We sell handling cells from a catalogue to spinning mills, where people still lift yarn bobbins from trays to pallets by hand.
We need a six-axis robot arm on a floor track, complete with its bobbin gripper.

1. Payload 100 kg at the tool flange, at a reach of 2,610 mm to the wrist centre.
2. Pick three bobbins at once from trays with a 320 mm pitch. A bobbin is 220 mm across, 265 mm high and about 4 kg, on a card tube of 56 mm bore. Nothing may press on the yarn, and no bobbin may drop if power or air fails.
3. Travel at least 900 mm on one track section, at 1 m/s or more.
4. Turn at the base through at least a full circle. The first three arm axes reach 85°/s and the wrist axes 130°/s.
5. Return to a taught point within ±0.3 mm.
6. Every axis must hold when power is cut. Mechanical stops must catch a full-speed, full-load overrun on the track and on the first three arm axes.
7. The tool flange follows ISO 9409-1-160-6-M10, so that customers can fit other tools.
8. The mill has fibre fly and spray: IP64.
9. Supply is three-phase 400 V and air at 6 bar. Our control cabinet stands beside the track.
10. At most 2,500 kg without the cabinet, for older mill floors.
11. The track is anchored to concrete with M20 anchors, drilled and tightened from above once it lies in line.
12. The wrist must be exchangeable on site as one unit.
13. We expect to sell 400 a year.

## Design

**1. Start from the arm stretched out level**

The worst case for the shoulder (A2) is both links level with full load. I take the load's centre 300 mm beyond the flange. From A2 that is 1,000 + 1,200 + 210 + 300 = 2,710 mm, so 1,000 N gives 2.7 kNm. I estimate the links, motors and wrist at 370 kg with their centre 1.1 m out, another 4.0 kNm. A2 must hold 6.7 kNm.

The elbow (A3) sees 1,000 N × 1.71 m = 1.7 kNm, plus about 0.9 kNm of wrist and tube: 2.6 kNm. The wrist bend (A5) sees 1,000 N × 0.51 m = 510 Nm. A4 sees the same with the hand bent square, and A6 300 Nm if the load's centre lies 300 mm off its axis.

The reach is 410 mm from the turning axis to A2, plus 1,000 mm, plus 1,201 mm from A3 to the wrist centre: 2,611 mm.

**2. Let oil and gas carry the shoulder**

- A motor alone would need 6,700 / (181 × 0.85) = 44 Nm continuously.
- A counterweight 0.4 m behind A2 would need about 1,200 kg to give 4.7 kNm, which breaks the mass limit.
- I choose a pulling cylinder, bore 60 and rod 40, with a gas accumulator. At 170 bar it pulls 17 MPa × 1,571 mm² = 26.7 kN.

Its lever about A2 is nil with the link upright, 177 mm with the link level forward and 138 mm at 40° back, so it pulls the link upright from either side. Level forward it gives 4.7 kNm, or 4.6 after friction.

**3. Start with one motor size for the base, shoulder, elbow and track**

An 18 Nm servomotor through a two-stage cycloidal reducer of ratio 181 gives 18 × 181 × 0.85 = 2,770 Nm at 99°/s.

- A2: 2.77 + 4.6 = 7.4 kNm against 6.7. With the link upright the cylinder gives nothing, and the motor alone holds the forearm's 2.6 kNm. With the link 40° back and the forearm level, the weights nearly balance, and the motor works against the cylinder: about 24 kN × 138 mm = 3.3 kNm. That is above the 18 Nm motor's rating, so it could do so only for short spells. With the link 45° forward and the forearm folded back over it, the sum is much the same. With a tenth in hand for the estimated weights, A2 needs 1.1 × 3,300 / (181 × 0.85) = 23.6 Nm continuously. It therefore gets a 24 Nm motor on the same flange, which gives 24 × 181 × 0.85 = 3,690 Nm. This motor is 30 mm longer and 7 kg heavier, and wants a 15 A amplifier instead of 12 A.
- A3: 2.77 kNm against 2.6. This is too thin to trust to estimated weights, though the wrist motors behind the elbow relieve it a little.
- A1 carries no weight, only inertia. With an estimated 1,750 kg m² at full stretch, the load at the flange, it reaches speed in 1.1 s at rated torque.

A1 and A2 use a reducer rated 6,800 Nm, and A3 one of 3,100 Nm. Peak motor torque would put 7.7 kNm into those of A1 and A3 and 10 kNm into that of A2, so I set the amplifiers' current limits from the supplier's permitted peaks. The reducers' own main bearings carry the tilting load. At A1 that is about 9 kNm with the arm stretched out, which the supplier must confirm.

**4. Keep the wrist motors behind the elbow**

Three 13 kg motors at the wrist would add 39 × 9.81 × 1.2 = 460 Nm at A3, more than it has left. They would also send motor cables through the wrist. Behind the elbow they drive three concentric shafts instead: one directly, two through toothed belts.

| Axis | Ratio to motor | Rated torque | Reducer rating | Speed |
|---|---|---|---|---|
| A4 | 119 | 1,010 Nm | 1,100 Nm | 151°/s |
| A5 | 112 | 950 Nm | 1,100 Nm | 161°/s |
| A6 | 75 | 640 Nm | 650 Nm | 240°/s |

The price is a long inner shaft. At 20 mm diameter and 1.05 m between simple supports it whirls at about 2,200 rpm, and the motor runs at 3,000. A needle bearing near its middle cures that, so the tube round it is pressed together from two lengths. Turning A4 or A5 also moves the later axes, which the controller must compensate.

**5. A full circle needs a stop that moves**

A fixed lug on a fixed block can't allow 370°. The column's lug therefore pushes a steel slider 60 mm across the base, either way, until it meets a nut on a soft stainless M14 tie. At full speed and load the column holds ½ × 1,750 × 1.73² = 2.6 kJ. I estimate that the tie stretches 42 of the 44 mm available. It is renewed after a crash.

**6. Hold the bobbin by its tube**

Outside jaws would press on the yarn. Each of three heads squeezes a 50 mm rubber ring lengthwise inside the tube. The ring fills the 56 mm bore after 11 of the cylinder's 20 mm stroke, so air pressure sets the grip: 0.6 MPa × 2,916 mm² = 1.75 kN. Normally open valves keep air on when current fails, and a non-return valve traps it when the supply fails. I estimate the gripper at 60 kg. With 12 kg of bobbins it stays inside the payload.

**7. A track that can be milled true and bolted from above**

Runner blocks stand 675 mm apart across the track and 940 mm along it. The motor drives a 160 mm pinion through a 20:1 gearbox: 3.8 kN at 1.26 m/s. At peak the motor could put up to 50 × 20 = 1,000 Nm through a gearbox rated 900, so its amplifier must be limited to 45 Nm.

Welding distorts the frames, so the seats of rails, rack and runners are milled afterwards. The sleepers are set 40 mm off the track's middle. Their anchors then lie clear of the rack, and a drill comes straight down once the carriage is rolled aside.

**8. Cables that follow every joint**

Three conduits lie in rolling loops inside the drum under the column, so a 370° turn bends them and doesn't twist them. No motor cable crosses the wrist. Tool air and signals run in an outside hose, with one loop for A4 and A5 and another for A6. An energy chain serves the carriage.

**Making, at 400 a year**

- Column, links, extension and wrist housings: A356, sand cast and machined. Cores give hollow sections of 11 to 13 mm wall in the links. The shapes need draft, core openings and 3 mm of stock on machined faces.
- Base: ductile iron, sand cast. It sits low, and its walls take the stop's pull.
- Track and carriage: S235 plate and box section, cut, welded, then milled.
- Sheet covers: laser-cut, and left flat, bent or rolled.
- Counterbalance pins, gear shafts and tool flange: 42CrMo4, turned. Pulleys and coupling: C45. Long shafts: hardened shaft steel.
- Bought: motors with brakes and resolvers, reducers, mitre gears, bearings, seals, belts, accumulator, guides, rack, gearbox, chain, air cylinders and valves.

**Assembly and service**

1. Fit the moving stop to the base. Screw the A1 reducer to the column, lower it on, and bolt the base to the carriage with eight M24.
2. Fit the A1 motor, then the A2 reducer, the link arm and the A2 motor. Pin on the counterbalance, and fit the arm with its A3 reducer and motor.
3. Build the wrist at the bench. Fit the tube pulleys in the arm, where they have bearings of their own.
4. Slide the wrist's two outer tubes into these pulleys on feather keys, and bolt it up. It comes off the same way.
5. Fit the wrist motors; the middle one's coupling slides over the inner shaft. Tension the belts, and charge the counterbalance.
6. Bolt on the gripper, lay the robot's cables and close the covers. Fit the track's drive and energy chain, fill with oil, and zero each axis at its gauge.

**Check against the brief**

1. Payload and reach: reach met, 2,611 mm. Payload met by calculation at A2 and A4 to A6, with own weights estimated. Not shown at A3, where 2.77 against 2.6 kNm is under a tenth in hand: the model's masses must settle it before release, and A3 gets the 24 Nm motor if it falls short. A2's motor is hardest worked with the link leaning back and the forearm level, or with the link leaning forward and the forearm folded back. There it needs 1.1 × 3,300 = 3,630 Nm continuously, and gives 3,690.
2. Three bobbins: 320 mm pitch and 56 mm bore met. Yarn: met, as the heads grip only the tube and their pins end 23 mm above the yarn. Holding after a power or air failure to be tested.
3. Track: met, 1,100 mm and 1.26 m/s.
4. Turn and speeds: met, 370°; 99°/s for the first three axes and at least 151°/s for the wrist.
5. Repeatability: to be tested. It rests on reducers, belts, mitre gears and the track's gearbox and rack, as only the motors carry resolvers.
6. Holding: every motor has a brake; to be tested. Overrun:
   - Track: not shown, and to be tested. Even if all 2,200 kg moved, it would bring 1.7 kJ to a buffer I put at 2.0 kJ. A motor still pushing at the gearbox's limit adds 900 Nm / 0.08 m = 11.3 kN along the buffer's stroke, and uses up the other 0.3 kJ in about 25 mm. So the sum must be redone with the true moving mass and stroke, and a larger buffer fitted if it exceeds 2.0 kJ; the test must include the push.
   - A1: missed. A load centred 300 mm beyond the flange adds about 0.3 kJ, and the motor, if it still pushes at its peak, 7.7 × 0.044 / 0.367 = 0.9 kJ; either is more than the last 2 mm of stretch can take. The tie must therefore be thicker, to absorb 2.6 + 0.3 + 0.9 = 3.8 kJ within its 44 mm, or 4.2 kJ with a tenth added because the inertia is a guess, and its washers must still clear the A1 gauge's pin. Lug, slider, guide rods and the base's walls must be worked out again for the harder pull, and the whole stop must then pass a drop test at 4.2 kJ.
   - A2 and A3: missed. Their buffers cushion a slow overrun only. Shock absorbers must replace them, worked out for the loaded arm at 99°/s with its weight and motor still pushing; the cast stop blocks must bear their force, and A2 must still bring the link level, or the reach is lost. The model below still lacks these absorbers and the thicker A1 tie, and can't be released until it has both.
7. Flange: met, with six M10 and a 10 mm dowel hole on a 160 mm circle, and a 100 mm pilot.
8. IP64: missed as drawn, as the counterbalance's 4 mm breather and the arm's 6 mm vent are plain holes. Both need dust-tight membranes; the whole is then to be tested.
9. Supply: met, with 400 V motors and 6 bar cylinders.
10. Mass: 2,000 to 2,200 kg by estimate; to be weighed.
11. Anchors: met; their centres lie 43 mm clear of the rack, and a socket needs about 21.
12. Wrist exchange: met; twenty M8 screws hold the whole unit. After a peak-torque shock the A4 or A6 joint may slip until its dowels bear, and must then be zeroed again. The joints' friction must be worked out, and the amplifiers limited to stay below it.
13. Volume: processes suit 400 a year; not costed.

design.py (build123d, millimetres) builds the pieces and their assembly, and ends with product, the parts list, where each made piece names the folder of its shop programs. Its other words: bodies: what moves as one, the first standing still; joins: how the copies of a body hold; joints: a tree, each at 0 in the pose drawn; stops: copies that meet at the end of a range; loops: pins that close a linkage; couples: gears, screws, belts and cables; order: each copy with the way it comes from, and how far; show: about six seconds of the product at work; stands: false if it is held, hung or bolted down; mounted: what a wall, door or bench holds; yearly: how many are made in a year; spec: the ratings, loads, sizes and flows of such a product; drives: what moves each axis; tools: tool points with their payload; harnesses: wires and cables with their ends, holds and runs, cut to length; tolerances: datums, sizes and fits that matter, by piece. Part 1 of 7:

FILE: design.py
"""Six-axis industrial robot, 100 kg at 2610 mm, with a bobbin gripper, on a floor track.

Each link has its own frame: X forward, Y to the robot's left, Z up, with the link arm upright and the forearm level.
"""

import math
from collections import defaultdict, namedtuple
from contextlib import contextmanager
from functools import cache

from build123d import *


# ---- Axes and pose
FOOT = 460  # floor to the robot's foot
A2_OUT, A2_UP, LINK_LENGTH, A4_UP, FOREARM, HAND = 410, 865, 1000, 45, 1200, 210
POSE = {"A1": 103, "A2": 45, "A3": -15, "A4": 0, "A5": 60, "A6": 13}
RANGE = {"A1": (-185, 185), "A2": (-40, 93), "A3": (-210, 58), "A4": (-350, 350), "A5": (-120, 120), "A6": (-350, 350)}
TRAVEL = (-850, 250)  # on one 3 m section of a track that runs on past several pallet stations
CENTRE, A2_AXIS, A3_AXIS, A4_AXIS = (0, 0), (A2_OUT, A2_UP), (0, LINK_LENGTH), (0, A4_UP)

# ---- Shop sizes
DRAFT, STOCK, LEAD_IN = 1.5, 3, 0.5
EDGE_BREAK = 0.3  # on cut edges that a hand or a hose meets
PLAY, TIGHT, SHRUNK, PIN_SHRUNK = 0.05, 0.02, 0.04, 0.07  # pilots; bearing seats and keyed pulleys; steel hubs that go on warm; pins in aluminium
PORTS = GAUGE_PORT, OIL_PORT, VESSEL_PORT = 14, 18, 22  # fine threads, DIN 3852
PITCH = {3: 0.5, 4: 0.7, 5: 0.8, 6: 1, 8: 1.25, 10: 1.5, 12: 1.75, 16: 2, 20: 2.5, 24: 3, **dict.fromkeys(PORTS, 1.5)}
CLEAR = {3: 3.4, 4: 4.5, 5: 5.5, 6: 6.6, 8: 9, 10: 11, 12: 13.5, 16: 17.5, 20: 22, 24: 26}
HEAD = {3: (5.5, 2.5), 4: (7, 3), 5: (8.5, 4), 6: (10, 5), 8: (13, 6), 10: (16, 8), 12: (18, 10), 16: (24, 14)}  # ISO 4762
WASHERS = {8: (8.4, 16, 1.6), 10: (10.5, 20, 2), 12: (13, 24, 3), 14: (15, 24, 2.5), 16: (17, 30, 4), 24: (25, 44, 4)}  # bore, outside, thickness
DRILL_POINT, JIG_POINT, SEALING_RING, CLINCH_HOLE = 140, 118, 1.5, 8.7
Key = namedtuple("Key", "wide high long sunk way")  # sunk and way: the depths in the shaft and in the hub
KEYS = {20: Key(6, 6, 18, 3.5, 2.8), 24: Key(8, 7, 32, 4, 3.3), 30: Key(8, 5, 18, 3.1, 2), 45: Key(14, 6, 28, 4, 2.1)}  # DIN 6885 by shaft; the low form on tubes
CIRCLIPS = {20: (19, 1.2, 26), 30: (28.6, 1.5, 36), 45: (42.5, 1.75, 53), 50: (48.8, 1.5, 53.4), 60: (57, 2, 68)}  # by shaft: groove, thickness, outside
CIRCLIP_KINDS, CIRCLIP_ENDS = {50: "snap ring SW"}, {20: 3, 30: 4}  # DIN 471 but for this slim one; how far a shaft stands out of a hub that one holds
BORE_RING = (61.6, 66.2, 1.5)  # snap ring SB 65: inside, groove, thickness
PUSH_FIT = 0.03  # keyed hubs and floating bearing rings that slide on by hand
SHORT_GAUGE, MIDDLE_GAUGE, LONG_GAUGE = 22, 50, 78  # from a mastering cartridge's seat to the tip of its pin at rest
GAUGE_GAP = 2  # the probe pushes the pin across this gap into the notch of the other link

# ---- Servomotors
Motor = namedtuple("Motor", "name rating square pilot circle screw body cap knob shaft key sockets plug_way kg")
MAIN = Motor("Main motor", "5.6 kW 18 Nm, 50 Nm peak,", 192, 180, 215, 12, 165, 218, 24, 32, (10, 3), ((-30, 138), (15, 192)), "+X", 25)
WRIST = Motor("Wrist motor", "3.1 kW 10 Nm, 25 Nm peak,", 155, 130, 165, 10, 150, 202, 10, 24, (8, 3), ((23, 176), (-23, 182)), "-Z", 13)
# A2 at times works against its own counterbalance, and needs 23.6 Nm continuously
STRONG = MAIN._replace(name="Shoulder motor", rating="7.5 kW 24 Nm, 65 Nm peak,", body=195, cap=248, sockets=((-30, 138), (15, 222)), kg=32)
MOTOR_FLANGE, MOTOR_PILOT, MOTOR_SHAFT = 14, 4, 50
SOCKET_RISE, SOCKET_NECK, SOCKET_THREAD, PLUG_LENGTH = 20, 16, 10, 58  # M23 angled sockets

# ---- Two-stage cycloidal reducers of A1 to A3; z runs from the case's seat to the output face
Reducer = namedtuple("Reducer", "name rating body flange circle count screw spigot thick nose face bore carrier "
                                "out_circle out_count out_screw pin_circle pin throw module eye disc kg")
LARGE = Reducer("Large reducer", "6800 Nm", 400, 480, 440, 24, 12, 45, 28, 62, 70, 364, 320, 280, 12, 16, 340, 12, 3, 2, 62, 18, 88)
ELBOW = Reducer("Elbow reducer", "3100 Nm", 256, 304, 280, 16, 10, 35, 20, 47, 55, 240, 210, 180, 18, 12, 224, 8, 2, 1.25, 40, 13, 32)
RING_PINS, PINION_TEETH, CRANK_TEETH = 40, 18, 81
MAIN_RATIO = 1 + RING_PINS * CRANK_TEETH / PINION_TEETH
MOTOR_TO_SEAT, PINION_SLEEVE, PILOT_DEPTH = 192, 50, 6
MAIN_SEAL, ELBOW_SEAL, TUBE_SEAL, SEAL_SUNK = (50, 72, 8), (28, 47, 7), (45, 62, 8), 14
CASE_CORD, CASE_RECESS = 3, (2.4, 4)  # the O-ring round each case, and the width and depth of its recess

# ---- Compact cycloidal reducers of the wrist
Compact = namedtuple("Compact", "name rating ratio body flange circle count screw spigot thick nose face bore carrier posts post hub hub_end shaft kg")
A4_GEAR = Compact("A4 reducer", "1100 Nm, 2700 Nm peak", 119, 184, 220, 200, 20, 8, 24, 18, 40, 45, 172, 156, 110, 22, 66, 28, 45, 11)
A5_GEAR = A4_GEAR._replace(name="A5 reducer", ratio=111, count=12, shaft=20)
A6_GEAR = Compact("A6 reducer", "650 Nm, 1600 Nm peak", 75, 140, 180, 162, 12, 6, 34, 14, 22, 26, 128, 112, 76, 14, 40, 16, 20, 6.5)

# ---- Bearings: bore, outside, width
BEARINGS = {"6004": (20, 42, 12), "6008": (40, 68, 15), "6012": (60, 95, 18), "6205": (25, 52, 15), "6306": (30, 72, 19), "6810": (50, 65, 7),
            "6904": (20, 37, 9), "6906": (30, 47, 9), "6915": (75, 105, 16), "22208": (40, 80, 28)}  # the sealed 22208 is wider than the open one
CLEARANCES, LIGHT_FIT = {"6012": " C3", "6205": " C3", "6810": " C3"}, 0.01  # the thin 6810 sits only this tight on each ring
NEEDLES, NEEDLE_SEAL = {20: (26, 10), 30: (37, 12)}, (20, 26, 4)  # drawn cups HK 2010 and HK 3012, DIN 618, and the oil seal beside one
GEAR_SHAFT_SEAL, INPUT_SEAL, SLEEVE_SEAL, NECK_SEAL = (46, 68, 8), (32, 52, 7), (35, 72, 10), (30, 62, 7)  # they shut the oil baths of the mitre gears

# ---- Base
FOOT_RING, FOOT_WINDOW, TRAY_TOP, BOLT_SEAT = (430, 385, 25), 88, 100, 45
FOOT_PAIR, FOOT_REACH = 112, {0: 400, 90: 400, 180: 455, 270: 400}  # four pairs of M24
FOOT_LEDGES = (90, 270)  # these two blocks are low between their bolts, where the dowel holes come through
DRUM_RADIUS, DRUM_SHEET, DRUM_TOP, DRUM_ARC, DRUM_SCREW_UP, DRUM_SCREWS = 368, 1.5, 478, 153, 113, (-66, -22, 22, 66)
BAND_UP, BAND_WIDE = 420, 16
A1_SEAT, PEDESTAL_TOP = 460, 25
A1_FACE = A1_SEAT - LARGE.face
CONSOLE_FACE, CONSOLE_TOP, CONSOLE_SPARES = -392, 474, [(153, z) for z in (150, 200, 250)]
CONSOLE = [(-330, -166, 11), (-330, -132, 11), (-372, -132, 6), (-372, 132, 6), (-330, 132, 11), (-330, 166, 11), (-405, 166, 16), (-405, -166, 16)]
# The trailing stop of A1 slides across the console, so that the column passes half a turn each way before it is stopped
SLIDER, SLIDER_AT, SLIDER_TRAVEL = (58, 50, 25), (-366.5, 424), 60  # length, height and thickness of its foot, and the foot's middle
SLIDER_STEM, SLIDER_FINGER, STOP_ROOM = (36, 477), (24, 494), 140  # width and top of each, and half the room between the console's walls
STOP_ROD, STOP_ROD_PITCH, STOP_PAD = (18, 312), 22, (22, 3)
# It ends on a nut of a soft stainless tie that hangs in the far wall. A crash at full speed and load, 2.6 kJ, stretches the tie by 42 of the 44 mm
# that there is room for, at under 80 kN; tie and pads are then renewed
STOP_TIE, TIE_UP, TIE_SEAT, TIE_NUT = (14, 352), 462, 157, (21, 12.8)
STOP_BRACE, BRACE_AT, BRACE_SCREWS = (34, 12), (-345, 455), 20  # props the free edges of the two walls, so that they share the tie's pull
STOP_LUG, LUG_AT, LUG_RIB, LUG_SCREWS = (110, 110, 25), (327, 0), (24, 15), ((46, 84), (312, 0))  # steel, let into the turntable; its rib's width and height
BOX, BOX_WALL, BOX_UP, BOX_SIDE, BOX_WINDOW = (172, 160, 95), 6, 360, 87, (84, 84)
BOX_FIXING, LID_SCREWS, BOARD_SCREWS = (104, 116), (152, 140), (116, 84)
GASKET, GASKET_SEAT = (166.4, 154.4, 3), (167, 155, 2)
CONNECTOR, CONNECTOR_WINDOW, CONNECTOR_SCREWS, HOOD_OUTLET = (120, 43, 26), (112, 35), (130, 32), (88, 49)  # heavy-duty size 24B
INSERT, MODULE = (104, 34), (14.6, 30, 10)  # the frame in that housing; a module's pitch, width, and reach into the box
EARTH_TERMINAL = ((9, 12), (-50, 0))  # of that frame and its housing, on the leading contact
ENTRY, ENTRY_SCREWS = (90, 108, 6), (50, 98)  # the flange of the cable entry frame in each box's window
DATA_HOLE, DATA_SCREWS = 20, 32  # M23 flange socket
BOARD, BOARD_STAND = (126, 110, 1.6), 40
SKIRT, SKIRT_UP, SKIRT_SCREWS = (290, 160, 27), 178, (260, 130)
JUNCTION, JUNCTION_AT, JUNCTION_SEAT, JUNCTION_SCREWS = (96, 124, 90), (-354, 356), 158, 88
TRAY_CLAMPS = {"arm": (306, -48), "tool": (272, -80), "column": (231, -105)}  # radius and angle
HOSE, CLAMP, CLAMP_SCREWS = 42, (80, 30, 66), 60
GLAND_FLANGE, GLAND_SCREWS = 6, 28  # the flange's thickness, and how much further apart its screws stand than the hose is wide
THIN_HOSE, SMALL_CLAMP, SMALL_SCREWS = 35, (60, 30, 46), 46
# The oil of A1 runs off through the reducer's carrier and a pipe under the tray, to a cap in a window of the foot
DRAIN_PIPE, DRAIN_TURN, DRAIN_REACH, UNION = (12, 1.5, 36), -45, 365, (22, 26, 11)  # diameter, wall, bend; the union's flats, height and the pipe's stop
PIPE_CLAMP, PIPE_SCREWS, PIPE_CLAMP_AT = (42, 30, 30), 26, 300

# ---- Rotating column
TURNTABLE = [(0, 457), (250, 457), (254, 496, 8), (398, 496, 6), (406, 483, 4), (463, 483, 4), (463, 502, 6), (410, 505, 6), (402, 513, 6),
             (285, 522, 40), (165, 646, 20), (0, 646)]
DISC_UNDER, DISC_CEILING, DISC_PAD = 483, 496, 526
SHOULDER_RADIUS, SHOULDER_LEFT, SHOULDER_SLANT, SHOULDER_MIDDLE, RIM, RIB = 277, 203, 0.16, 155, 24, 11
SHOULDER_FOOT = ((133, 500), (362, 500))
RIBS = (0, 45, 90, 135, 180, 204, 224, 244, 270, 315)
RIGHT_POCKETS, RIGHT_FLOOR = [[(172, 745), (212, 687), (156, 636), (156, 737)], [(224, 675), (288, 628), (252, 556), (176, 626)], [(335, 603), (462, 598), (362, 532)]], -53
A2_SEAT = -80
A1_MOTOR, A2_MOTOR, A2_FACE = A1_SEAT + MOTOR_TO_SEAT, A2_SEAT + MOTOR_TO_SEAT, A2_SEAT - LARGE.face
WELL_TOP, WELL_SIDE = 735, 160
GUSSET = [(150, 885), (-32, 738, 12), (150, 505)]
GUSSET_POCKET = [(134, 850, 10), (-6, 737, 10), (134, 555, 10)]
PIVOT, PIVOT_FACE, EAR_LEFT = (-400, 785), -208, 10
EAR = [(-315, 500), (-332, 848, 55), (-470, 848, 58), (-412, 500)]
EAR_ROOM = [(-300, 550), (-300, 822), (-354, 822, 10), (-354, 738, 30), (-428, 738, 12), (-397, 550, 12)]
HATCH, HATCH_AT, HATCH_FACE, HATCH_SCREWS = (280, 150), (-212, 606), -268, (258, 128)
A2_STOP, A2_STOP_TURNS, A2_BUFFER = [(-302, -78, 8), (-246, -78, 8), (-246, -12, 8), (-302, -12, 8)], (-3, -53), (-272, -158)
A1_GAUGE_AT, A2_GAUGE_AT = (-372, 149), (-56, -158)  # over the console's left wall, and through the front stop block
DISC_SPARES = (372, (138, 148), 516)  # two spare threads beside the A1 gauge: radius, angles and level
OIL_PLUGS, OIL_FACE = ((168, 112), (172, 292)), 36
A1_PLUGS = [(-128, -44), (-128, 44)]  # one to fill, one to vent
A2_DRAIN = (312, 541)  # on the right, at the floor of the gear chamber
DISC_WAYS, LEAN_TOWARD = {"arm": (218, -245), "tool": (-10, -328)}, {"arm": -50, "tool": -35}
BRACKET_LEAN, BRACKET_BACK = 25, 60  # hose brackets: the lean, and how far behind it the foot's screws stand
COLUMN_INLET, INLET_FACE, INLET_TURN, POST_WAY = (-222, -215), 498, 45, (120, 705)
CAM_STRIP, CAM_SCREWS, CAM_FLOOR = (432, 460, 15, 76), (8, 38, 68), 6

# ---- Link arm
LINK_INNER, LINK_PARTING, LINK_OUTER, LINK_WALL = -180, -198, -300, 13
LINK_ROOT, LINK_HEAD, LINK_HUB = (178, 45), 132, 205
A2_SEGMENT = [(125, 125), (205, 205, 8), (0, 410, 270), (-205, 205, 8), (-125, 125), (0, 230, 150)]
HUB_FLOOR, HEAD_FLOOR = -185, -210
ROD_EYE, EYE_FACE, EYE_BOSS, DRAW_SEAT = (-180, -18), -214, 100, -157
SIGN, SIGN_AT, SIGN_SCREWS, SIGN_FACE = (250, 215, 3), (0, 515), (210, 160), -173
A3_STOP_UP, A3_STOP_WIDE, A3_BUFFER = 810, 90, -153
COVER, COVER_FACE, COVER_SCREWS, COVER_SCREWS_UP = [(-122, 10), (122, 10), (72, 800), (-72, 800)], -379, (64, 80), 340
LINK_PAD, LINK_CLAMPS, COVER_CLAMPS, CHAFE_PAD, CHAFE_PAD_UP = -304, (215, 700), {262: 45, 745: 0}, (110, 120, 4), 535  # cover clamps: height and turn

# ---- Counterbalance; z runs from the rear pivot to the rod eye
BALANCE_PLANE, BALANCE_BORE, BALANCE_TUBE, ROD = -236, 60, 85, 40  # bore
TUBE_START, TUBE_END, HEAD_THICK, HEAD_HIGH, BLOCK_WIDE, TIE_RODS, TIE_LENGTH = 95, 420, 50, 190, 110, 80, 420
ROD_LENGTH, ROD_STUD, PISTON_LENGTH, EYE_NECK, EYE = 380, 32, 56, 95, (110, 40)
VESSEL, VESSEL_UP, GAUGE_ALONG, CHARGE_UP, HEAD_PLUGS, GUIDE_FLATS = (165, 275), 150, 22, 110, [(y, HEAD_THICK / 2) for y in (72, 130, 162)], (60, 44)
STRAP, STRAP_UP, STRAP_SCREWS = (40, 4), 246, (22, 70, 170)
STUD_RELIEF = (27, 5)  # clears the run-out of the rod's thread
CUP, CUP_ROOM, WIPER, BAND, BANDS = (5, 7.3), 8, 7, (1.5, 5.6), (6, 44.4)  # ISO 5597 U-cups: section, height, groove; the piston's guide tape
PISTON_PLAY, TUBE_LEAD_IN = 0.3, (1.2, 3.5)
FACE_SEALS, FACE_CORD, FACE_ROOM = {"Tube": 64, "Guide": 52}, 2, 1.6  # O-rings on the two sides of the head, and the depth of their seats
TUBE_RECESS, OIL_ROOM, GUIDE_SEAT, GUIDE_NOSE, RETAINER = 5, (50, 26), (76, 12), (68, 60), 12
PIN_SHANK, PIN_COLLAR, PIN_DEPTHS, CAP_BOSS = 50, 68, (96, 48), 7  # each pin is shrunk in, and drawn onto its collar by a screw

# ---- Arm: x, half width, bottom, top, corner radius
ARM_ROWS = [(-200, 96, -160, 290, 34), (-110, 100, -148, 270, 38), (150, 100, -107, 212, 40), (400, 98, -66, 156, 46), (470, 88, -50, 140, 70)]
ARM_REAR, ARM_NOSE, ARM_WALL, MOTOR_PITCH = -222, 500, 11, 164
HORNS = [(-225, -252, 14), (-150, -252, 40), (-105, -150), (-172, -60), (-172, 270), (-155, 359, 22), (-225, 359, 14)]
HORN_WIDTHS = [(-58, -270), (58, -270), (94, -190, 60), (94, 280, 60), (58, 380), (-58, 380), (-94, 280, 60), (-94, -190, 60)]
HORN_BLEND = 8
LOAD_PADS, LOAD_PAD, LOAD_SCREWS = ((305, 235), (-185, 355)), (44, 120), 90  # 490 apart, each 2 x M12, 24 deep
A3_SEAT, A3_MOTOR, A3_MOTOR_TURN, A3_CHAMBER = -125, 84, 12, -72
A3_LUG = [(176, -25, 8), (215, -30, 8), (176, 128, 8), (144, 105, 8)]
ARM_PLUG, ARM_PLUG_BORE, ARM_INLET, ARM_INLET_FACE, ARM_OUTLET, ARM_TIE, TIE_FACE = (368, A4_UP), 92, (275, 100), -102, (-72, -4), (-172, 205), 99
WRIST_MOTORS = {"A4": A4_UP + MOTOR_PITCH, "A6": A4_UP, "A5": A4_UP - MOTOR_PITCH}
BRIDGE, BRIDGE_HOLE = -160, 80  # the web that carries the pulleys of the shafts: its rear face and cored hole
PULLEY_RETAINER, RETAINER_SCREWS = (89, 120, 3), (100, 38)  # clamps the pulleys' bearing in that web: bore, outside, thickness
RETAINER_GAP = 0.2  # that bearing stands so far out of the web, more than its width may fall short
INNER_BEARING, PRESS_PINS = -184, (4, 63)  # the bearing between the two pulleys, and the holes through which it is pressed home
SHELF, BULKHEAD = (225, 100, 110), (-152, -142)  # walls between the cables and the shafts and belts: front end, underside, top; rear and front
OUTLET_BORE, OUTLET_FACE, OUTLET_WAY, OUTLET_BUNDLE = 72, 268, (-0.3, 0.5, 0.8), 29
# The guard's sections, from the upper horn round to the lower: inner x and z, outer x and z, inner and outer half width
GUARD_ROWS = [(-219, 294, -219, 350, 52, 56), (-350, 296, -372, 367, 54, 80), (-478, 296, -496, 360, 56, 122), (-489, 292, -533, 345, 56, 134),
              (-494, 281, -560, 314, 56, 140), (-508, 35, -658, 30, 56, 154), (-487, -209, -616, -260, 56, 140), (-481, -221, -592, -294, 56, 134),
              (-470, -226, -550, -307, 56, 122), (-345, -215, -388, -294, 54, 80), (-219, -200, -219, -254, 52, 56)]
GUARD_SCREWS, GUARD_SEAT = [(y, z) for z in (324, -226) for y in (-18, 18)], -172

# ---- Extension and wrist; x counts from the wrist centre
EXTENSION, TUBE_RADIUS, NECK_RADIUS, NECK_FLANGE, NECK_CONE, TUBE_PILOT = 200, 112, 86, 20, (62, 98), 160
WRIST_REAR, A4_SEAT = ARM_NOSE + EXTENSION - FOREARM, -377
A4_FACE = A4_SEAT + A4_GEAR.face
WRIST_LAND, A4_LUG = 12, (16, 30, 118)  # the turned band at the wrist housing's joint; the lug on top of the reducer: width, place and top
FORK_ROWS = [(-340, -92, 92, 92, 86), (-300, -92, 92, 92, 84), (-228, -104, 96, 92, 60), (-105, -124, 152, 90, 14), (0, -124, 152, 90, 14)]
FORK_ROOM = [(-306, -50, 70, 66, 48), (-228, -50, 78, 72, 40), (-200, -50, 92, 64, 30), (-158, -50, 108, 34, 20)]
FORK_THROAT, FORK_GAP = [(140, -115), (140, 115), (-200, 115), (-122, 0, 50), (-200, -115)], (-104, 109)
CROSS = {"A5": -268, "A6": -192}  # cross shafts of the mitre gears
BELT_CASE, BELT_RIM, BELT_FLOOR, BELT_FACE = (88, 62), 12, -122, -179
BELT_PLANES = {"A6": -129, "A5": -155}
BELT_COVER, OUTBOARD_BEARING, BEARING_CAP = 6, 179, (46, 68, 58, 4)  # the cap's spigot, flange, screw circle and flange thickness
PLATE_SCREWS, TRUNNION_CIRCLE, TRUNNION_FLANGE = [(-230, 36), (-230, -36), (-146, 0)], 94, 6
FORK_PLUG, FORK_PLUG_FACE = 68, 96
NECK_DOWEL = (12, 16, 14)  # four take in shear what the screws' friction doesn't hold of A4's peak torque: diameter, and lengths in the fork and in the carrier
DOWEL_ROOM, DOWEL_POSITION = 0.2, 0.05  # room round a drive dowel's free end, so that four go in beside the pilot; the zone of the fork's holes
A5_SEAT, A5_COVER, A5_COVER_SEAT, A5_CIRCLE, A5_SCREWS, A5_PILOT = 60, 172, 140, 140, 16, A5_GEAR.hub - 4
A6_SEAT, SWING_NOSE, SWING_HUB = 160, 198, -100
SWING_CLAMP, SWING_PAD = (157, 0), -116
SHAFT_BEARINGS, INPUT_BEARINGS, INPUT_KEY, INPUT_END = (53, 107), (53, 99), 160, 175  # from the gears' apex, in the fork and in the swing housing
INPUT_RETAINER, INPUT_CIRCLE = (46, 80, 3), 66  # takes the mitre gear's thrust: bore, outside, thickness, and its screws
MITRE_MODULE, MITRE_TEETH, MITRE_FRONT, MITRE_RIM, MITRE_BACK, MITRE_SPIRAL, BACKLASH = 3, 20, 22, 36, 45, 35, 0.06
MITRE_GEARS = {"Mitre gear": (20, 1), "Left mitre gear": (20, -1), "Hollow mitre gear": (30, -1)}  # bore and hand
# A hollow gear's toe is dished, and its keyway is blind, so that 6 mm of steel stay under every tooth
MITRE_DISH, HUB_KEY, HUB_KEY_LEVEL, HUB_KEYWAY = 26, KEYS[30]._replace(long=14), 38, 30.5
BELT_PITCH, BELT_LINE, BELT_BACK, GROOVE = 8, 0.7, 2.4, (3.6, 2.7, 1, 6)  # ISO 13050 H8M; the groove's depth, root radius, tip radius and flank angle
ARM_PULLEY, FORK_PULLEY, PULLEY_FLANGE = (32, 22), (25, 18), 2  # teeth, width
MOTOR_HUB = (44, 7)  # diameter, and how far its end stands from the motor
PULLEY_SHOULDER, PULLER_SCREWS = 28, 42  # the step of a cross shaft behind its pulley, and two M5 in each pressed pulley
BELT_SLACK, BELT_TAKE_UP, SHIFTING_SCREW = 1.9, 1.1, 8  # the A4 and A5 motors shift in to take their belts, and are levered out to tension them
BELT_PORTS = [(-178, A4_UP + MOTOR_PITCH / 2), (-188, A4_UP - MOTOR_PITCH / 2)]  # each belt is plucked and its note measured through one
FORK_BELTS, ROLLERS = {"A5": 744, "A6": 600}, {"A5": (-134, 27), "A6": (-92, 21)}  # lengths, and where the tension rollers stand
ROLLER, ROLLER_THROW, ROLLER_HUB = 52, 5, 11
THRUST_BEARING, THRUST_SHIM, THRUST_SLEEVE, TRUNNION_LIP = (20, 35, 7.5), 1.4, 28, 2
TUBE_NOSE = 16  # the A5 tube holds its front needle bearing ahead of its gear and keyseat
# The A5 tube is pressed together from two lengths round a third needle bearing, HK 2016 2RS, which keeps the A6 shaft from whirling
TUBE_JOINT, TUBE_SPIGOT, MIDDLE_NEEDLES = 480, 44, 16
ARM_BELTS = {"A5": -213, "A4": -188}  # rear edge of the pulleys' teeth, both over the motors' shafts
SHAFTS = {"A6": (20, 0, -170, FOREARM - 144), "A5": (30, 21, -140, FOREARM + CROSS["A5"] - MITRE_FRONT + TUBE_NOSE),
          "A4": (45, 32, -100, FOREARM + A4_SEAT + 35)}  # outside, bore, rear and front end
COUPLING, HUB_LENGTHS = (38, -212, -142), {"A5": 38, "A4": 46}  # the three shafts plug into these
FLANGE, FLANGE_RIM, FLANGE_CIRCLE, FLANGE_RECESS, DOWEL = 200, 10, 160, (100, 8.5), (10, 10.5)  # ISO 9409-1-160-6-M10

# ---- Gripper; z counts from the flange's face
TOP_PLATE = [(-205, -450, 6), (65, -450, 6), (155, -325, 6), (155, 180, 6), (205, 325, 6), (205, 450, 6), (-65, 450, 6), (-155, 325, 6),
             (-155, -180, 6), (-205, -325, 6)]
PLATE_THICK, DECK, DECK_SIZE, HEAD_PLATE = 20, -140, (390, 800), (240, 160, 12)
DECK_WINDOW, DECK_WINDOW_AT = (240, 150), (35, 160)
HEAD_STOP, HEAD_STOPS = (6.4, 24, 2), [(-80, 7), (80, 7)]  # washers on the ends of the deck, which reach down over the edge of a head's plate
CAPPED_POSTS, PLAIN_POSTS = [(-162, -340), (162, 340)], [(120, -150), (-120, 150)]
HEADS, HEAD_SCREWS, BARREL, BARREL_CIRCLE = (-320, 0, 320), (190, 120), (125, 96, 100), 110
STRIPPER, STRIPPER_PINS, MANDREL, MANDREL_CIRCLE, RUBBER = 8, 224, (50, 130), 34, (50, 17, 50)  # the rubber ring as sold
AIR_CYLINDER, CYLINDER_SCREWS, GRIP_STROKE, AIR_ROD, ROD_THREAD = (80, 80), 56.5, 20, 16, (10, 18)  # ISO 21287, bore 63
GRIP_SQUEEZE, NOSE_SEATS = 11, (4, 19)  # the ring fills the bobbin's tube after so much of the stroke, and the air presses on; depths of rod end and screw head
VALVES, VALVES_AT, VALVE_SCREWS = (150, 220, 110), (-240, -120), [(-178, -210), (-178, -30)]
BOBBIN, BOBBIN_BORE, BOBBIN_TOP = (220, 265), 56, -325
GRIPPER_HOSE, HOSE_POST = (-30, 220), 75
CLAMP_BAR, BAR_CLAMPS = (70, 6, -35, 96), ((45, -125), 35, 70, -25)
BRACKET, BRACKET_UP = (84, 16, 92, 4), 70

# ---- Track and carriage
TRACK_ENDS, RAILS, BEAM, SLEEPER, SLEEPERS = (-2000, 1240), (-255, 420), (120, 180, 12), (1080, 200, 20), (-1880, -880, 120, 1120)
SLEEPER_SHIFT, FLOOR_ANCHORS = 40, (990, 110)  # the sleepers reach out under the rack, so that drill and socket come down beside it
RAIL, RAIL_PITCH, RUNNER, RUNNER_SCREWS, RUNNERS = (45, 38), 105, (120, 140, 60), (100, 80), (-470, 470)  # size 45 guide
RAIL_STRIP, SHOULDER = (70, 15 * RAIL_PITCH, 25), 5  # seats of rails, rack and runners are milled this deep after welding, which leaves their shoulders
CROSS_THICK, FRAME_RIB, FOOT_SEAT, TRACK_GAUGE = 25, (145, 100), 2, (29, 86)  # the gauge stands beside the left rail, ahead of the front runner
RACK_BAR, RACK, RACK_ENDS, RACK_UP, RACK_MODULE, TRACK_PINION, RACK_PITCH = (85, 50), (34, 40), (-1350, -50), 150, 4, 40, 240
CARRIAGE_PLATE = [(-470, -190, 10), (-190, -510, 10), (540, -510, 10), (540, 190, 10), (290, 510, 10), (-190, 510, 10), (-470, 190, 10)]
CARRIAGE_THICK, FRAME_SIDES, FRAME_END, FRAME_PLATE, CROSS_PLATE = 30, (-180, 290), 640, 20, (-325, 490, 200)
PLATE_FIXTURE, CROSS_FIXTURE = [(470, -440), (400, 300), (-326, 326), (330, -440)], [(x, y) for x in (-100, 220) for y in (-70, 70)]  # they hold the frame on the mill
WAY_COVERS, WAY_COVER, WAY_POST, WAY_POSTS = {"left": (-257, 152, 60), "right": (402, 220, 0)}, (336, 146, 2), 110, 160
WAY_SCREWS, WAY_BITE, FRAME_EAR = (11, (24, 124)), (46, 94, 20), 22  # in a cover's end: from its edge and below its top; the notch between them; the frame's ears behind
DRIVE_AT, GEARBOX, GEARBOX_UP, GEARBOX_RATIO, GEARBOX_SCREWS, GEAR_PLATE = (650, -385), (220, 250, 200), 30, 20, (180, 70), 130
STOP_POST, STOP_UP, TRACK_BUFFER, BUFFER = (76, 410), 334, (125, 125, 12), (36, 22, 10)  # buffers: diameter, length, stud
GEAR_SHIM, PINION_GUARD, PINION_GUARD_SCREWS = 1, (96, 60, 2, 276), 84  # guard: radius, height, sheet, arc
CHAIN_AT, CHAIN, CHAIN_RADIUS, CHAIN_LINKS, CHAIN_CHEEK, CHAIN_PIN = 135, (250, 60, 105), 168, 14, 14, 34  # a link's width, height and pitch
CHAIN_FIXED, CHAIN_MOVING, LINK_SWING = -780, -850, (-1, 38)  # the pins of the two end brackets, and how far a link turns between its stops
EARTH_POINT, EARTH_LANE = (290, -420), 1.5
TRACK_EARTHS, TROUGH_EARTH, BOX_EARTH = [(-130, 70), (-70, 70)], (8, -635), (-62, 20)  # on spots that are masked from the paint
EARTH_STUDS = {8: (12, 17, 10), 6: (7, 13, 6)}  # by thread: the foot's length, and the collar's flats and height
TROUGH, TROUGH_SIDE, CHAIN_SCREWS, CHAIN_TIES, CHAIN_LANE = (300, 1400, 3), 50, 160, 15, 42  # the ties stand that far behind those pins


# ======== Patterns, sketches and features ========

AXES = {"X": ((0, 1, 0), (0, 0, 1), (1, 0, 0)), "Y": ((1, 0, 0), (0, 0, 1), (0, 1, 0)), "Z": ((1, 0, 0), (0, 1, 0), (0, 0, 1))}
Feature = namedtuple("Feature", "kind name side sizes")
FEATURES = []  # the machined features of the pieces built so far, for their programs
CUTTERS = []


def note(kind, name, side, **sizes):
    FEATURES.append(Feature(kind, name, side, sizes))


def sign(side):
    return -1 if side[0] == "-" else 1


def way(side):
    return Vector(AXES[side[-1]][2]) * sign(side) if isinstance(side, str) else Vector(side).normalized()


def spot(side, at, level):
    """The point at (u, v) across an axis and at a level along it: (y, z) across X, (x, z) across Y, (x, y) across Z."""
    u, v, w = map(Vector, AXES[side[-1]])
    return u * at[0] + v * at[1] + w * level


def facing(side, at=CENTRE, level=0, turn=0):
    """A place whose z points to that side."""
    return Plane(spot(side, at, level), x_dir=spot(side, polar(1, turn), 0), z_dir=way(side)).location


def polar(radius, angle, about=CENTRE):
    return (about[0] + radius * math.cos(math.radians(angle)), about[1] + radius * math.sin(math.radians(angle)))


def ring(circle, count, about=CENTRE, start=None):
    start = 180 / count if start is None else start
    return [polar(circle / 2, start + 360 * k / count, about) for k in range(count)]


def oblong(size, about=CENTRE, radius=0):
    return [(about[0] + i * size[0] / 2, about[1] + j * size[1] / 2, radius) for i, j in ((-1, -1), (1, -1), (1, 1), (-1, 1))]


def pair(apart, about=CENTRE, turn=0):
    return ring(apart, 2, about, turn)


def swung(corners, angle, to=CENTRE):
    c, s = polar(1, angle)
    return [(to[0] + u * c - v * s, to[1] + u * s + v * c, *rest) for u, v, *rest in corners]


def capsule(start, first, end, second):
    """Corners of the figure that wraps two circles."""
    heading = math.degrees(math.atan2(end[1] - start[1], end[0] - start[0]))
    half = math.degrees(math.acos((first - second) / math.dist(start, end))) / 2
    ends = ((end, second, heading, half), (start, first, heading + 180, 90 - half))
    return [(*polar(r / math.cos(math.radians(a)), to + k * a, at), r) for at, r, to, a in ends for k in (-1, 1)]


def rounded(corners):
    """For each corner (u, v) or (u, v, radius): where its arc starts, its middle, and where it ends."""
    points, arcs = [Vector(c[0], c[1]) for c in corners], []
    for k, corner in enumerate(corners):
        here, radius = points[k], corner[2] if len(corner) > 2 else 0
        back, on = (points[k - 1] - here).normalized(), (points[(k + 1) % len(points)] - here).normalized()
        half = math.radians(back.get_angle(on)) / 2
        reach = radius / math.tan(half)
        middle = here + (back + on).normalized() * (radius / math.sin(half) - radius) if radius else here
        arcs.append([(p.X, p.Y) for p in (here + back * reach, middle, here + on * reach)])
    return arcs


def sketch(corners, side="Z", level=0):
    """A face across an axis, through corners that may be rounded."""
    arcs, edges = [[spot(side, p, level) for p in arc] for arc in rounded(corners)], []
    for before, (start, middle, end) in zip(arcs[-1:] + arcs, arcs):
        if (start - before[2]).length > 1e-4:
            edges.append(Edge.make_line(before[2], start))
        if (end - start).length > 1e-4:
            edges.append(Edge.make_three_point_arc(start, middle, end))
    return Face(Wire(edges))


def prism(corners, side, start, end, mode=Mode.ADD):
    extrude(sketch(corners, side, start), abs(end - start), dir=way(side[-1]) * (end - start), mode=mode)


def drafted(corners, side, start, end, edge=0, taper=DRAFT):
    """A block that narrows from start to end, with its far edge rounded."""
    place = facing("+-"[end < start] + side, level=start)
    flip = Plane(place).y_dir.dot(Vector(AXES[side][1]))
    face = sketch([(u, v * flip, *rest) for u, v, *rest in corners])
    with BuildPart() as block:
        extrude(face if face.normal_at().Z > 0 else sketch([(u, v * flip, *rest) for u, v, *rest in corners[::-1]]), abs(end - start), taper=taper)
        if edge:
            fillet(block.faces().sort_by(Axis.Z)[-1].edges(), edge)
    return block.part.moved(place)


def parted(corners, side, low, high, edge=0, taper=DRAFT, parting=0):
    """A block that narrows both ways from the mould's parting."""
    return drafted(corners, side, parting, low, edge, taper) + drafted(corners, side, parting, high, edge, taper)


def spun(corners, side="Z", at=CENTRE, mode=Mode.ADD):
    """Revolves (radius, level) corners about an axis."""
    revolve(sketch(corners, "Y").moved(facing(side[-1], at)), Axis(spot(side, at, 0), way(side[-1])), mode=mode)


def discs(d, start, end, side="Z", at=(CENTRE,), mode=Mode.ADD):
    with Locations(*[facing(side[-1], p, (start + end) / 2) for p in at]):
        Cylinder(d / 2, abs(end - start), mode=mode)


def bosses(d, start, end, side, at):
    """Cast bosses, d across at their end."""
    with Locations(*[facing("+-"[end < start] + side, p, (start + end) / 2) for p in at]):
        Cone(d / 2 + abs(end - start) * math.tan(math.radians(2 * DRAFT)), d / 2, abs(end - start))


def steps(start, *lengths):
    """A stepped contour as (diameter, level) points, from its start and each step's (diameter, end)."""
    levels = [start, *(end for _, end in lengths)]
    return [(d, z) for (d, end), begin in zip(lengths, levels) for z in (begin, end)]


def turned(outside, inside=None, edge=LEAD_IN):
    """A turned body along z, with a lead-in on every square outer corner. inside: a bore's diameter, or its contour."""
    if not isinstance(inside, list):
        inside = steps(outside[0][1], (inside or 0, outside[-1][1]))
    loop, contours = [Vector(d / 2, z) for d, z in outside + inside[::-1]], ([], [])
    for k, here in enumerate(loop):
        back, on = loop[k - 1] - here, loop[(k + 1) % len(loop)] - here
        square = here.X > 0 and on.normalized().cross(back.normalized()).Z > 0.99 and min(back.length, on.length) > 1.9 * edge > 0
        corners = [here + back.normalized() * edge, here + on.normalized() * edge] if square else [here]
        contours[k >= len(outside)].extend((p.X, p.Y) for p in corners)
    note("turned", "contour", "Z", outside=contours[0], inside=contours[1][::-1])
    spun(contours[0] + contours[1])


@contextmanager
def machining():
    """Takes all the cuts made inside it out of the piece at once."""
    CUTTERS.append([])
    yield
    add(CUTTERS.pop(), mode=Mode.SUBTRACT)


def remove(solids):
    if CUTTERS:
        CUTTERS[-1].extend(solids)
    else:
        add(solids, mode=Mode.SUBTRACT)


def sunk(contour, side, at, level):
    """Cuts a round hollow, (radius, depth) from its mouth inward, at each point."""
    corners = [(0, -contour[0][1]), *((r, -depth) for r, depth in contour)]
    tool = Solid.revolve(sketch(corners + [(0, corners[-1][1])] * (corners[-1][0] > 0), "Y"), 360, Axis.Z)
    remove([tool.moved(place) for place in ([facing(side, p, level) for p in at] if isinstance(side, str) else side)])


def point(d, angle=DRILL_POINT):
    return d / 2 / math.tan(math.radians(angle / 2))


def faced(name, side, level, d, at=(CENTRE,), core=0, stock=STOCK + 1):
    """Faces a round pad down to a level; core is the opening that it has already."""
    note("faced", name, side, level=level, d=d, at=at, core=core, stock=stock)
    sunk([(d / 2, -stock), (d / 2, 0)], side, at, level)


def milled(name, side, level, corners, stock=STOCK + 1):
    """Mills a convex figure down to a level."""
    note("milled", name, side, level=level, corners=corners, stock=stock)
    remove([Solid.extrude(sketch(corners, side, level), way(side) * stock)])


def rebated(name, side, level, shoulder, edge, ends, stock):
    """A seat that runs right through from end to end along v, between a shoulder and an open edge."""
    note("rebated", name, side, level=level, shoulder=shoulder, edge=edge, ends=ends, stock=stock)
    remove([Solid.extrude(sketch([(shoulder, ends[0]), (edge, ends[0]), (edge, ends[1]), (shoulder, ends[1])], side, level), way(side) * stock)])


def flats(name, side, level, d, across, depth):
    """Six flats on a round end of diameter d."""
    corners = ring(across / math.cos(math.radians(30)), 6)
    note("flats", name, side, level=level, corners=corners, depth=depth)
    remove([Solid.extrude(sketch(swung(oblong((d - across, d), (d / 2, 0)), angle), side, level), way(side) * -depth) for angle in range(0, 360, 60)])


def break_edges(cuts):
    """Dresses the edges round these cut faces."""
    edges = [edge for face in cuts for edge in face.edges()]
    chamfer([edge for edge in edges if edges.count(edge) == 1], EDGE_BREAK)


def cut_faces(thickness):
    """The narrow faces round a bent sheet."""
    return [face for face in faces().filter_by(GeomType.PLANE) if 2 * face.area / face.outer_wire().length < thickness]


def dress_plate():
    """Breaks the cut edges round the top and bottom of a plate or strip."""
    break_edges(faces().filter_by(Axis.Z))


def dress_sheet(thickness, short=0):
    """Breaks the cut edges of a cover, from bend to bend or so far short of them."""
    wedge = sketch(ring(2 * EDGE_BREAK, 4, start=0))
    remove([Solid.extrude(wedge.moved(Plane(edge @ 0 + short * (edge % 0), x_dir=face.normal_at(), z_dir=edge % 0).location), (edge.length - 2 * short) * (edge % 0))
            for face in cut_faces(thickness) for edge in face.edges().filter_by(GeomType.LINE) if edge.length > 2 * thickness])


def bored(name, side, level, d, depth, at=(CENTRE,), core=0, lead=LEAD_IN):
    """A finished round seat with its lead-in."""
    note("bored", name, side, level=level, d=d, depth=depth, at=at, core=core, lead=lead)
    sunk([(d / 2 + lead, 0)] * (lead > 0) + [(d / 2, lead), (d / 2, depth)], side, at, level)


def drilled(name, side, level, d, depth, at=(CENTRE,)):
    note("drilled", name, side, level=level, d=d, depth=depth, at=at)
    sunk([(d / 2, 0), (d / 2, depth), (0, depth + point(d))], side, at, level)


def reamed(name, side, level, d, depth, at=(CENTRE,)):
    note("reamed", name, side, level=level, d=d, depth=depth, at=at, drill=d - 0.2, drill_depth=depth + 0.6)
    sunk([(d / 2, 0), (d / 2, depth + 0.6)], side, at, level)


def tapped(name, side, level, d, depth, at=(CENTRE,)):
    """Tapped holes. In place of a side, a list of places gives holes that are drilled in a jig."""
    drill, drill_depth = d - PITCH[d], depth + 2 * PITCH[d]
    note("tapped", name, side, level=level, d=d, depth=depth, at=at, drill=drill, drill_depth=drill_depth)
    sunk([(d / 2, 0), (d / 2, depth), (drill / 2, depth), (drill / 2, drill_depth), (0, drill_depth + point(drill))], side, at, level)


def lifted(places, by=1):
    return [place * Pos(0, 0, by) for place in places]


def notch(name, place):
    """The conical notch that a gauge cartridge's pin finds."""
    note("drilled", name, [place], level=0, d=6, depth=0.6, at=None)
    sunk([(3, -1), (3, 0.6), (0, 0.6 + point(6, JIG_POINT))], [place], None, 0)


def gauge_seat(place, wall):
    """A cartridge's thread, and the way for its pin through the rest of the wall."""
    drilled("gauge pin way", lifted([place]), 0, 6, wall + 2)
    tapped("gauge cartridge", lifted([place]), 0, 8, 13)


def gauge_target(place, reach):
    """The point of the other link that a cartridge's pin is pushed onto."""
    return (place * Pos(0, 0, -reach - GAUGE_GAP)).position


def key_outline(key, z=0):
    return oblong((key.wide, key.long), (0, z), key.wide / 2)


def keyseats(d, *levels, key=None):
    """Keyseats in the +X side of a shaft along z."""
    key = key or KEYS[d]
    for z in levels:
        milled("keyseat", "+X", d / 2 - key.sunk, key_outline(key, z), key.sunk + 0.1)


def keyway(d, start, end, corner=0):
    note("keyway", "keyway", "Z", w=KEYS[d].wide, to=d / 2 + KEYS[d].way, start=start, end=end)
    prism(oblong((d / 2, KEYS[d].wide), (d / 4 + KEYS[d].way, 0), corner), "Z", start, end, Mode.SUBTRACT)


def groove(name, side, d, start, end):
    """A turned groove down to d, cut with that end out of the chuck."""
    note("groove", name, side, d=d, start=start, end=end)
    spun([(d / 2, start), (d, start), (d, end), (d / 2, end)], mode=Mode.SUBTRACT)


def recess(name, side, bore, d, start, end):
    """A turned groove in a bore, out to d."""
    note("recess", name, side, bore=bore, d=d, start=start, end=end)
    discs(d, start, end, mode=Mode.SUBTRACT)


def blank(corners, thickness, holes=(), windows=()):
    """A flat of sheet or plate on z = 0, with its cut holes (d, points) and windows."""
    note("blank", "outline", "Z", corners=corners, thickness=thickness, holes=holes, windows=windows)
    prism(corners, "Z", 0, thickness)
    for d, at in holes:
        discs(d, 0, thickness, "Z", at, Mode.SUBTRACT)
    for window in windows:
        prism(window, "Z", 0, thickness, Mode.SUBTRACT)


def leg_places(start, end, thickness, radius, legs):
    """Where each bend of a flange begins, and where its leg does: x along the leg, y along the edge from its middle."""
    along = Vector(end[0] - start[0], end[1] - start[1])
    place, found = Plane(Vector(start[:2]) + along / 2, x_dir=(along.Y, -along.X, 0), z_dir=(0, 0, 1)).location, []
    for angle, length, *_ in legs:
        centre = radius + thickness if angle > 0 else -radius
        found.append((place, centre, place * Pos(0, 0, centre) * Rot(0, -angle, 0) * Pos(0, 0, -centre)))
        place = found[-1][2] * Pos(length, 0, 0)
    return found


def flange(start, end, thickness, radius, *legs, bite=()):
    """Bends legs (angle, length, holes) from the blank's edge start to end, which runs counterclockwise. bite: the corners of a notch in a side of the last leg."""
    note("flange", "flange", "Z", start=start, end=end, radius=radius, legs=legs, bite=bite)
    width = math.dist(start[:2], end[:2])
    edge = sketch(oblong((width, thickness), (0, thickness / 2)), "X")
    for (angle, length, *holes), (bend, centre, leg) in zip(legs, leg_places(start, end, thickness, radius, legs)):
        revolve(edge.moved(bend), Axis((0, 0, centre), (0, -angle, 0)).located(bend), abs(angle))
        extrude(edge.moved(leg), length, dir=Plane(leg).x_dir)
        for d, at in holes:
            with Locations(leg):
                discs(d, 0, thickness, "Z", at, Mode.SUBTRACT)
    if bite:
        extrude(sketch(bite).moved(leg), thickness, dir=Plane(leg).z_dir, mode=Mode.SUBTRACT)


def rolled(radius, thickness, height, arc, holes=()):
    """A rolled shell about z, its middle on +X, with radial holes (d, angle, z); radius is its outside."""
    note("rolled", "shell", "Z", radius=radius, thickness=thickness, height=height, arc=arc, holes=holes)
    revolve(sketch(oblong((thickness, height), (radius - thickness / 2, height / 2)), "Y").rotate(Axis.Z, -arc / 2), Axis.Z, arc)
    for d, angle, z in holes:
        with Locations(Rot(0, 0, angle)):
            discs(d, radius - 3 * thickness, radius + thickness, "X", [(0, z)], Mode.SUBTRACT)


def gland_seat(hose, side, level, at, depth, turn=0):
    faced("gland seat", side, level, hose + GLAND_SCREWS + 20, [at])
    bored("gland bore", side, level, hose + 12, depth, [at])
    tapped("gland screws", side, level, 5, 16, pair(hose + GLAND_SCREWS, at, turn))


def motor_seat(motor, side, level, at=CENTRE, turn=0, core=0, deep=25, slack=0):
    bored("motor pilot", side, level, motor.pilot + slack, MOTOR_PILOT + 1, [at], core)
    tapped("motor screws", side, level, SHIFTING_SCREW if slack else motor.screw, deep, ring(motor.circle, 4, at, 45 + turn))


def reducer_seat(gear, side, level, at=CENTRE, rim=24):
    core = gear.body - 2 * STOCK
    faced("reducer seat", side, level, gear.flange + rim, [at], core)
    bored("seal recess", side, level, gear.body + 2 * CASE_RECESS[0], CASE_RECESS[1], [at], core)
    bored("reducer pilot", side, level - sign(side) * CASE_RECESS[1], gear.body, gear.spigot + 1 - CASE_RECESS[1], [at], core, 0)
    tapped("reducer screws", side, level, gear.screw, 2 * gear.screw + 4, ring(gear.circle, gear.count, at))


def output_seat(gear, side, level, at, rim, core, turn=0):
    """The recess that takes a reducer's output face."""
    mouth = level + sign(side) * PILOT_DEPTH
    faced("output rim", side, mouth, rim, [at], gear.carrier - 24)
    bored("output pilot", side, mouth, gear.carrier, PILOT_DEPTH, [at], core)
    drilled("output screws", side, level, CLEAR[gear.out_screw], 42, swung(ring(gear.out_circle, gear.out_count), turn, at))


# ======== Castings: each has a skin, the rooms that cores form in it, and its machining ========

FOOT_BOLTS = [p for angle, reach in FOOT_REACH.items() for p in swung([(reach, -FOOT_PAIR), (reach, FOOT_PAIR)], angle)]
FOOT_DOWELS = [(0, FOOT_REACH[90]), (0, -FOOT_REACH[270])]
DRUM_HALVES = (DRUM_ARC / 2 + 0.1, -DRUM_ARC / 2 - 0.1)
DRUM_FIXINGS = [Rot(0, 0, half + angle) * facing("+X", (0, DRUM_SCREW_UP), DRUM_RADIUS) for half in DRUM_HALVES for angle in DRUM_SCREWS]
BOX_PLACES = [(BOX_SIDE, BOX_UP), (-BOX_SIDE, BOX_UP)]

TRAY_PAD, TRAY_UNDER = TRAY_TOP + 8, TRAY_TOP - 24
DRAINS = ring(650, 12, start=0)
DRAIN_TOP = A1_FACE - SEALING_RING - UNION[2]
DRAIN_LEGS = (DRAIN_TOP - TRAY_UNDER + PIPE_CLAMP[2] / 2, DRAIN_REACH)
A1_GAUGE = facing("+Z", A1_GAUGE_AT, DISC_PAD)
STOP_RODS, TIE_AT = pair(STOP_ROD_PITCH, SLIDER_AT, 90), (SLIDER_AT[0], TIE_UP)
LUG_SEAT = DISC_CEILING + STOP_LUG[2] - LUG_RIB[1]
ROD_SCREWS = [(-STOP_ROOM - 9, z) for _, z in STOP_RODS]


def tray_screws(name):
    return SMALL_SCREWS if name == "column" else CLAMP_SCREWS


@cache
def foot_blocks():
    """The four blocks of the foot, each notched for a pair of bolts."""
    blocks = []
    for angle, reach in FOOT_REACH.items():
        with BuildPart() as block:
            plan = [(318, -176, 8), (reach + 4, -176, 10), (reach + 36, -125, 30), (reach + 36, 125, 30), (reach + 4, 176, 10), (318, 176, 8), (372, 0, 300)]
            add(drafted(plan, "Z", -STOCK, TRAY_TOP - 5, 6, 2))
            notches = [oblong((140, 78), (reach + 32, y), 36) for y in (-FOOT_PAIR, FOOT_PAIR)]
            ledge = [(reach + 102, FOOT_PAIR + 39), (reach - 38, FOOT_PAIR + 39, 36), (reach - 38, FOOT_PAIR - 30, 60), (reach - 20, 40, 60)]
            for corners in [ledge + [(x, -y, *r) for x, y, *r in ledge[::-1]]] if angle in FOOT_LEDGES else notches:
                add(drafted(corners, "Z", TRAY_TOP, BOLT_SEAT + 2, 5, 4), mode=Mode.SUBTRACT)
        blocks.append(block.part.rotate(Axis.Z, angle))
    return blocks


@cache
def base_skin():
    outer, inner, high = FOOT_RING
    seat = DRUM_RADIUS - DRUM_SHEET - 0.05
    top = A1_FACE + PILOT_DEPTH + STOCK
    with BuildPart() as skin:
        prism(oblong((50, 280), (-355, 0)), "Z", FOOT_WINDOW + 4, 122)  # fills the wedge between the console and the tray's lip, where sand would not stand
        discs(2 * seat - 16, FOOT_WINDOW, 126, mode=Mode.SUBTRACT)
        spun([(0, -STOCK), (outer, -STOCK), (outer - 1, high, 5), (inner - 4, high), (seat + 6, TRAY_TOP), (seat, TRAY_TOP), (seat - 0.6, 126, 3),
              (seat - 13, 126, 3), (seat - 15, TRAY_TOP, 5), (192, TRAY_TOP, 10), (178, top), (150, top), (148, top - 6), (0, top - 6)])
        add(foot_blocks())
        add(drafted(CONSOLE, "Z", FOOT_WINDOW + 2, CONSOLE_TOP, 0, 1.2))
        for name, (radius, angle) in TRAY_CLAMPS.items():
            add(drafted(swung(oblong((tray_screws(name) + 22, 38), (radius, 0), 6), angle), "Z", TRAY_TOP - 2, TRAY_PAD))
    return skin.part


@cache
def base_room():
    """The space under the cable tray and inside the pedestal, between eight ribs."""
    under = A1_FACE - PEDESTAL_TOP - STOCK
    with BuildPart() as room:
        spun([(0, -10), (FOOT_RING[1], -10), (FOOT_RING[1], FOOT_WINDOW), (345, FOOT_WINDOW), (335, TRAY_UNDER), (178, TRAY_UNDER, 8), (165, under, 5), (90, under),
              (90, 430), (0, 430)])
        for angle, reach in FOOT_REACH.items():
            prism(swung([(reach - 70, -172, 8), (500, -172), (500, 172), (reach - 70, 172, 8), (reach - 23, 0, 300)], angle), "Z", -12, TRAY_TOP, Mode.SUBTRACT)
            if angle not in FOOT_LEDGES:
                prism(swung(oblong((reach - 340, 96), (reach / 2 + 180, 0), 12), angle), "Z", 38, 72)
            for y in (-62, 62):
                prism(swung(oblong((222, 22), (286, y), 6), angle), "Z", 12, TRAY_TOP, Mode.SUBTRACT)
    return room.part


def make_base():
    with BuildPart() as base:
        add(base_skin())
        add(base_room(), mode=Mode.SUBTRACT)
        with machining():
            drilled("drain holes", "+Z", TRAY_TOP, 8, TRAY_TOP - TRAY_UNDER + 1, DRAINS)
            faced("foot", "-Z", 0, 1020, core=720)
            faced("screw seats in the pedestal", "-Z", A1_FACE - PEDESTAL_TOP, 26, ring(LARGE.out_circle, LARGE.out_count))
            bored("bolt holes", "-Z", 0, CLEAR[24], BOLT_SEAT + 0.5, FOOT_BOLTS, lead=0)
            reamed("foot dowels", "-Z", 0, 20, BOLT_SEAT + 3, FOOT_DOWELS)
            tapped("pipe clamp screws", "-Z", TRAY_UNDER, 6, 13, pair(PIPE_SCREWS, polar(PIPE_CLAMP_AT, DRAIN_TURN), DRAIN_TURN + 90))
            output_seat(LARGE, "+Z", A1_FACE, CENTRE, 380, 180)
            faced("bolt seats", "+Z", BOLT_SEAT, 52, FOOT_BOLTS)
            for name, (radius, angle) in TRAY_CLAMPS.items():
                tapped("clamp screws", "+Z", TRAY_PAD, 6, 17, pair(tray_screws(name), polar(radius, angle), angle))
            milled("console face", "-X", CONSOLE_FACE, oblong((420, 420), (0, 307), 32), 14)
            for at in BOX_PLACES:
                milled("cable window", "-X", CONSOLE_FACE + 20, oblong(BOX_WINDOW, at, 12), 20)
                tapped("box screws", "-X", CONSOLE_FACE, 6, 20, oblong(BOX_FIXING, at))
            tapped("skirt screws", "-X", CONSOLE_FACE, 6, 12, oblong(SKIRT_SCREWS, (0, SKIRT_UP)))
            tapped("spare fixing holes", "-X", CONSOLE_FACE, 6, 12, CONSOLE_SPARES)
            milled("junction box pad", "+Y", JUNCTION_SEAT, oblong((110, 150), JUNCTION_AT, 11), 6)
            tapped("junction box screws", "+Y", JUNCTION_SEAT, 6, 16, pair(JUNCTION_SCREWS, JUNCTION_AT, 90))
            milled("tool line way", "+Y", JUNCTION_SEAT - 26, oblong((22, 56), JUNCTION_AT, 11), 26)
            tapped("drum screws", DRUM_FIXINGS, 0, 6, 20)
            x, floor = SLIDER_AT[0], SLIDER_AT[1] - SLIDER[1] / 2 - 3
            milled("room of the trailing stop", "+Z", floor, oblong((80, 2 * STOP_ROOM), (x - SLIDER[2] / 2 + 38, 0), 11), CONSOLE_TOP + 2 - floor)
            for side in ("+Y", "-Y"):
                reamed("stop rods", side, sign(side) * 161, STOP_ROD[0], 32, STOP_RODS)
                milled("tie seat", side, sign(side) * TIE_SEAT, oblong((80, 50), TIE_AT, 11), 3)
                drilled("stop tie", side, sign(side) * TIE_SEAT, STOP_TIE[0] + 1, 22, [TIE_AT])
                drilled("brace screws", side, sign(side) * TIE_SEAT, CLEAR[6], 22, pair(BRACE_SCREWS, BRACE_AT, 90))
            tapped("rod screws", "-X", CONSOLE_FACE, 6, 20, ROD_SCREWS)
            notch("A1 notch", facing("+Z", A1_GAUGE_AT, CONSOLE_TOP))
    return base.part


def make_trailing_stop():
    (long, high, thick), middle = SLIDER, SLIDER_AT[1]
    (stem, neck), (finger, top) = SLIDER_STEM, SLIDER_FINGER
    half = [(long / 2, -high / 2, 2), (long / 2, high / 2, 2), (stem / 2, high / 2, 2), (stem / 2, neck - middle, 2), (finger / 2, neck - middle, 3), (finger / 2, top - middle, 1)]
    with BuildPart() as slider:
        blank(half + [(-u, v, r) for u, v, r in half[::-1]], thick)
        drilled("rod ways", "+X", long / 2, STOP_ROD[0] + 0.5, long + 1, pair(STOP_ROD_PITCH, (0, thick / 2)))
        drilled("tie way", "+X", stem / 2, STOP_TIE[0] + 1, stem + 1, [(TIE_UP - middle, thick / 2)])
    return slider.part


def make_stop_brace():
    (high, thick), half = STOP_BRACE, STOP_ROOM - PLAY
    with BuildPart() as brace:
        blank(oblong((2 * half, high), radius=1), thick)
        for side in ("+X", "-X"):
            tapped("screws", side, sign(side) * half, 6, 17, pair(BRACE_SCREWS, (0, thick / 2)))
    return brace.part


def make_stop_pad():
    """Sits on the tie, against a nut."""
    wide, thick = STOP_PAD
    with BuildPart() as pad:
        blank(oblong((wide, wide), radius=8), thick, [(STOP_TIE[0] - 0.5, [CENTRE])])
    return pad.part


def make_stop_lug():
    (long, wide, thick), (rib, high) = STOP_LUG, LUG_RIB
    with BuildPart() as lug:
        blank(oblong((long - 0.2, wide - 0.2), LUG_AT, 12), thick)
        for at in pair(rib + wide / 2, LUG_AT, 90):
            milled("flank of the rib", "+Z", thick - high, oblong((long + 30, wide / 2), at, 11), high)
        drilled("screws", "+Z", thick - high, CLEAR[12], thick - high + 0.5, oblong(*LUG_SCREWS))
    return lug.part


def make_drain_pipe():
    (d, wall, bend), (down, out) = DRAIN_PIPE, DRAIN_LEGS
    with BuildPart() as pipe:
        with BuildLine():
            FilletPolyline((0, 0, 0), (0, 0, -down), (out, 0, -down), radius=bend)
        with BuildSketch():
            Circle(d / 2)
            Circle(d / 2 - wall, mode=Mode.SUBTRACT)
        sweep()
    return pipe.part


def shoulder_outline(inset=0, floor=0):
    """The round housing of A2, carried down to the turntable by an upright post and a slanting chin."""
    (post, low), (chin, _) = SHOULDER_FOOT
    reach = math.dist(A2_AXIS, (chin, low))
    touch = math.degrees(math.atan2(low - A2_UP, chin - A2_OUT) + math.acos(SHOULDER_RADIUS / reach))
    radius, step = SHOULDER_RADIUS - inset, (180 - touch) / 3
    arc = [(*polar(radius / math.cos(math.radians(step / 2)), touch + step * (k + 0.5), A2_AXIS), radius) for k in range(3)]
    c, s = polar(1, touch)
    return [(post + inset, low + floor), (chin - (inset + floor * s) / c, low + floor), *arc]
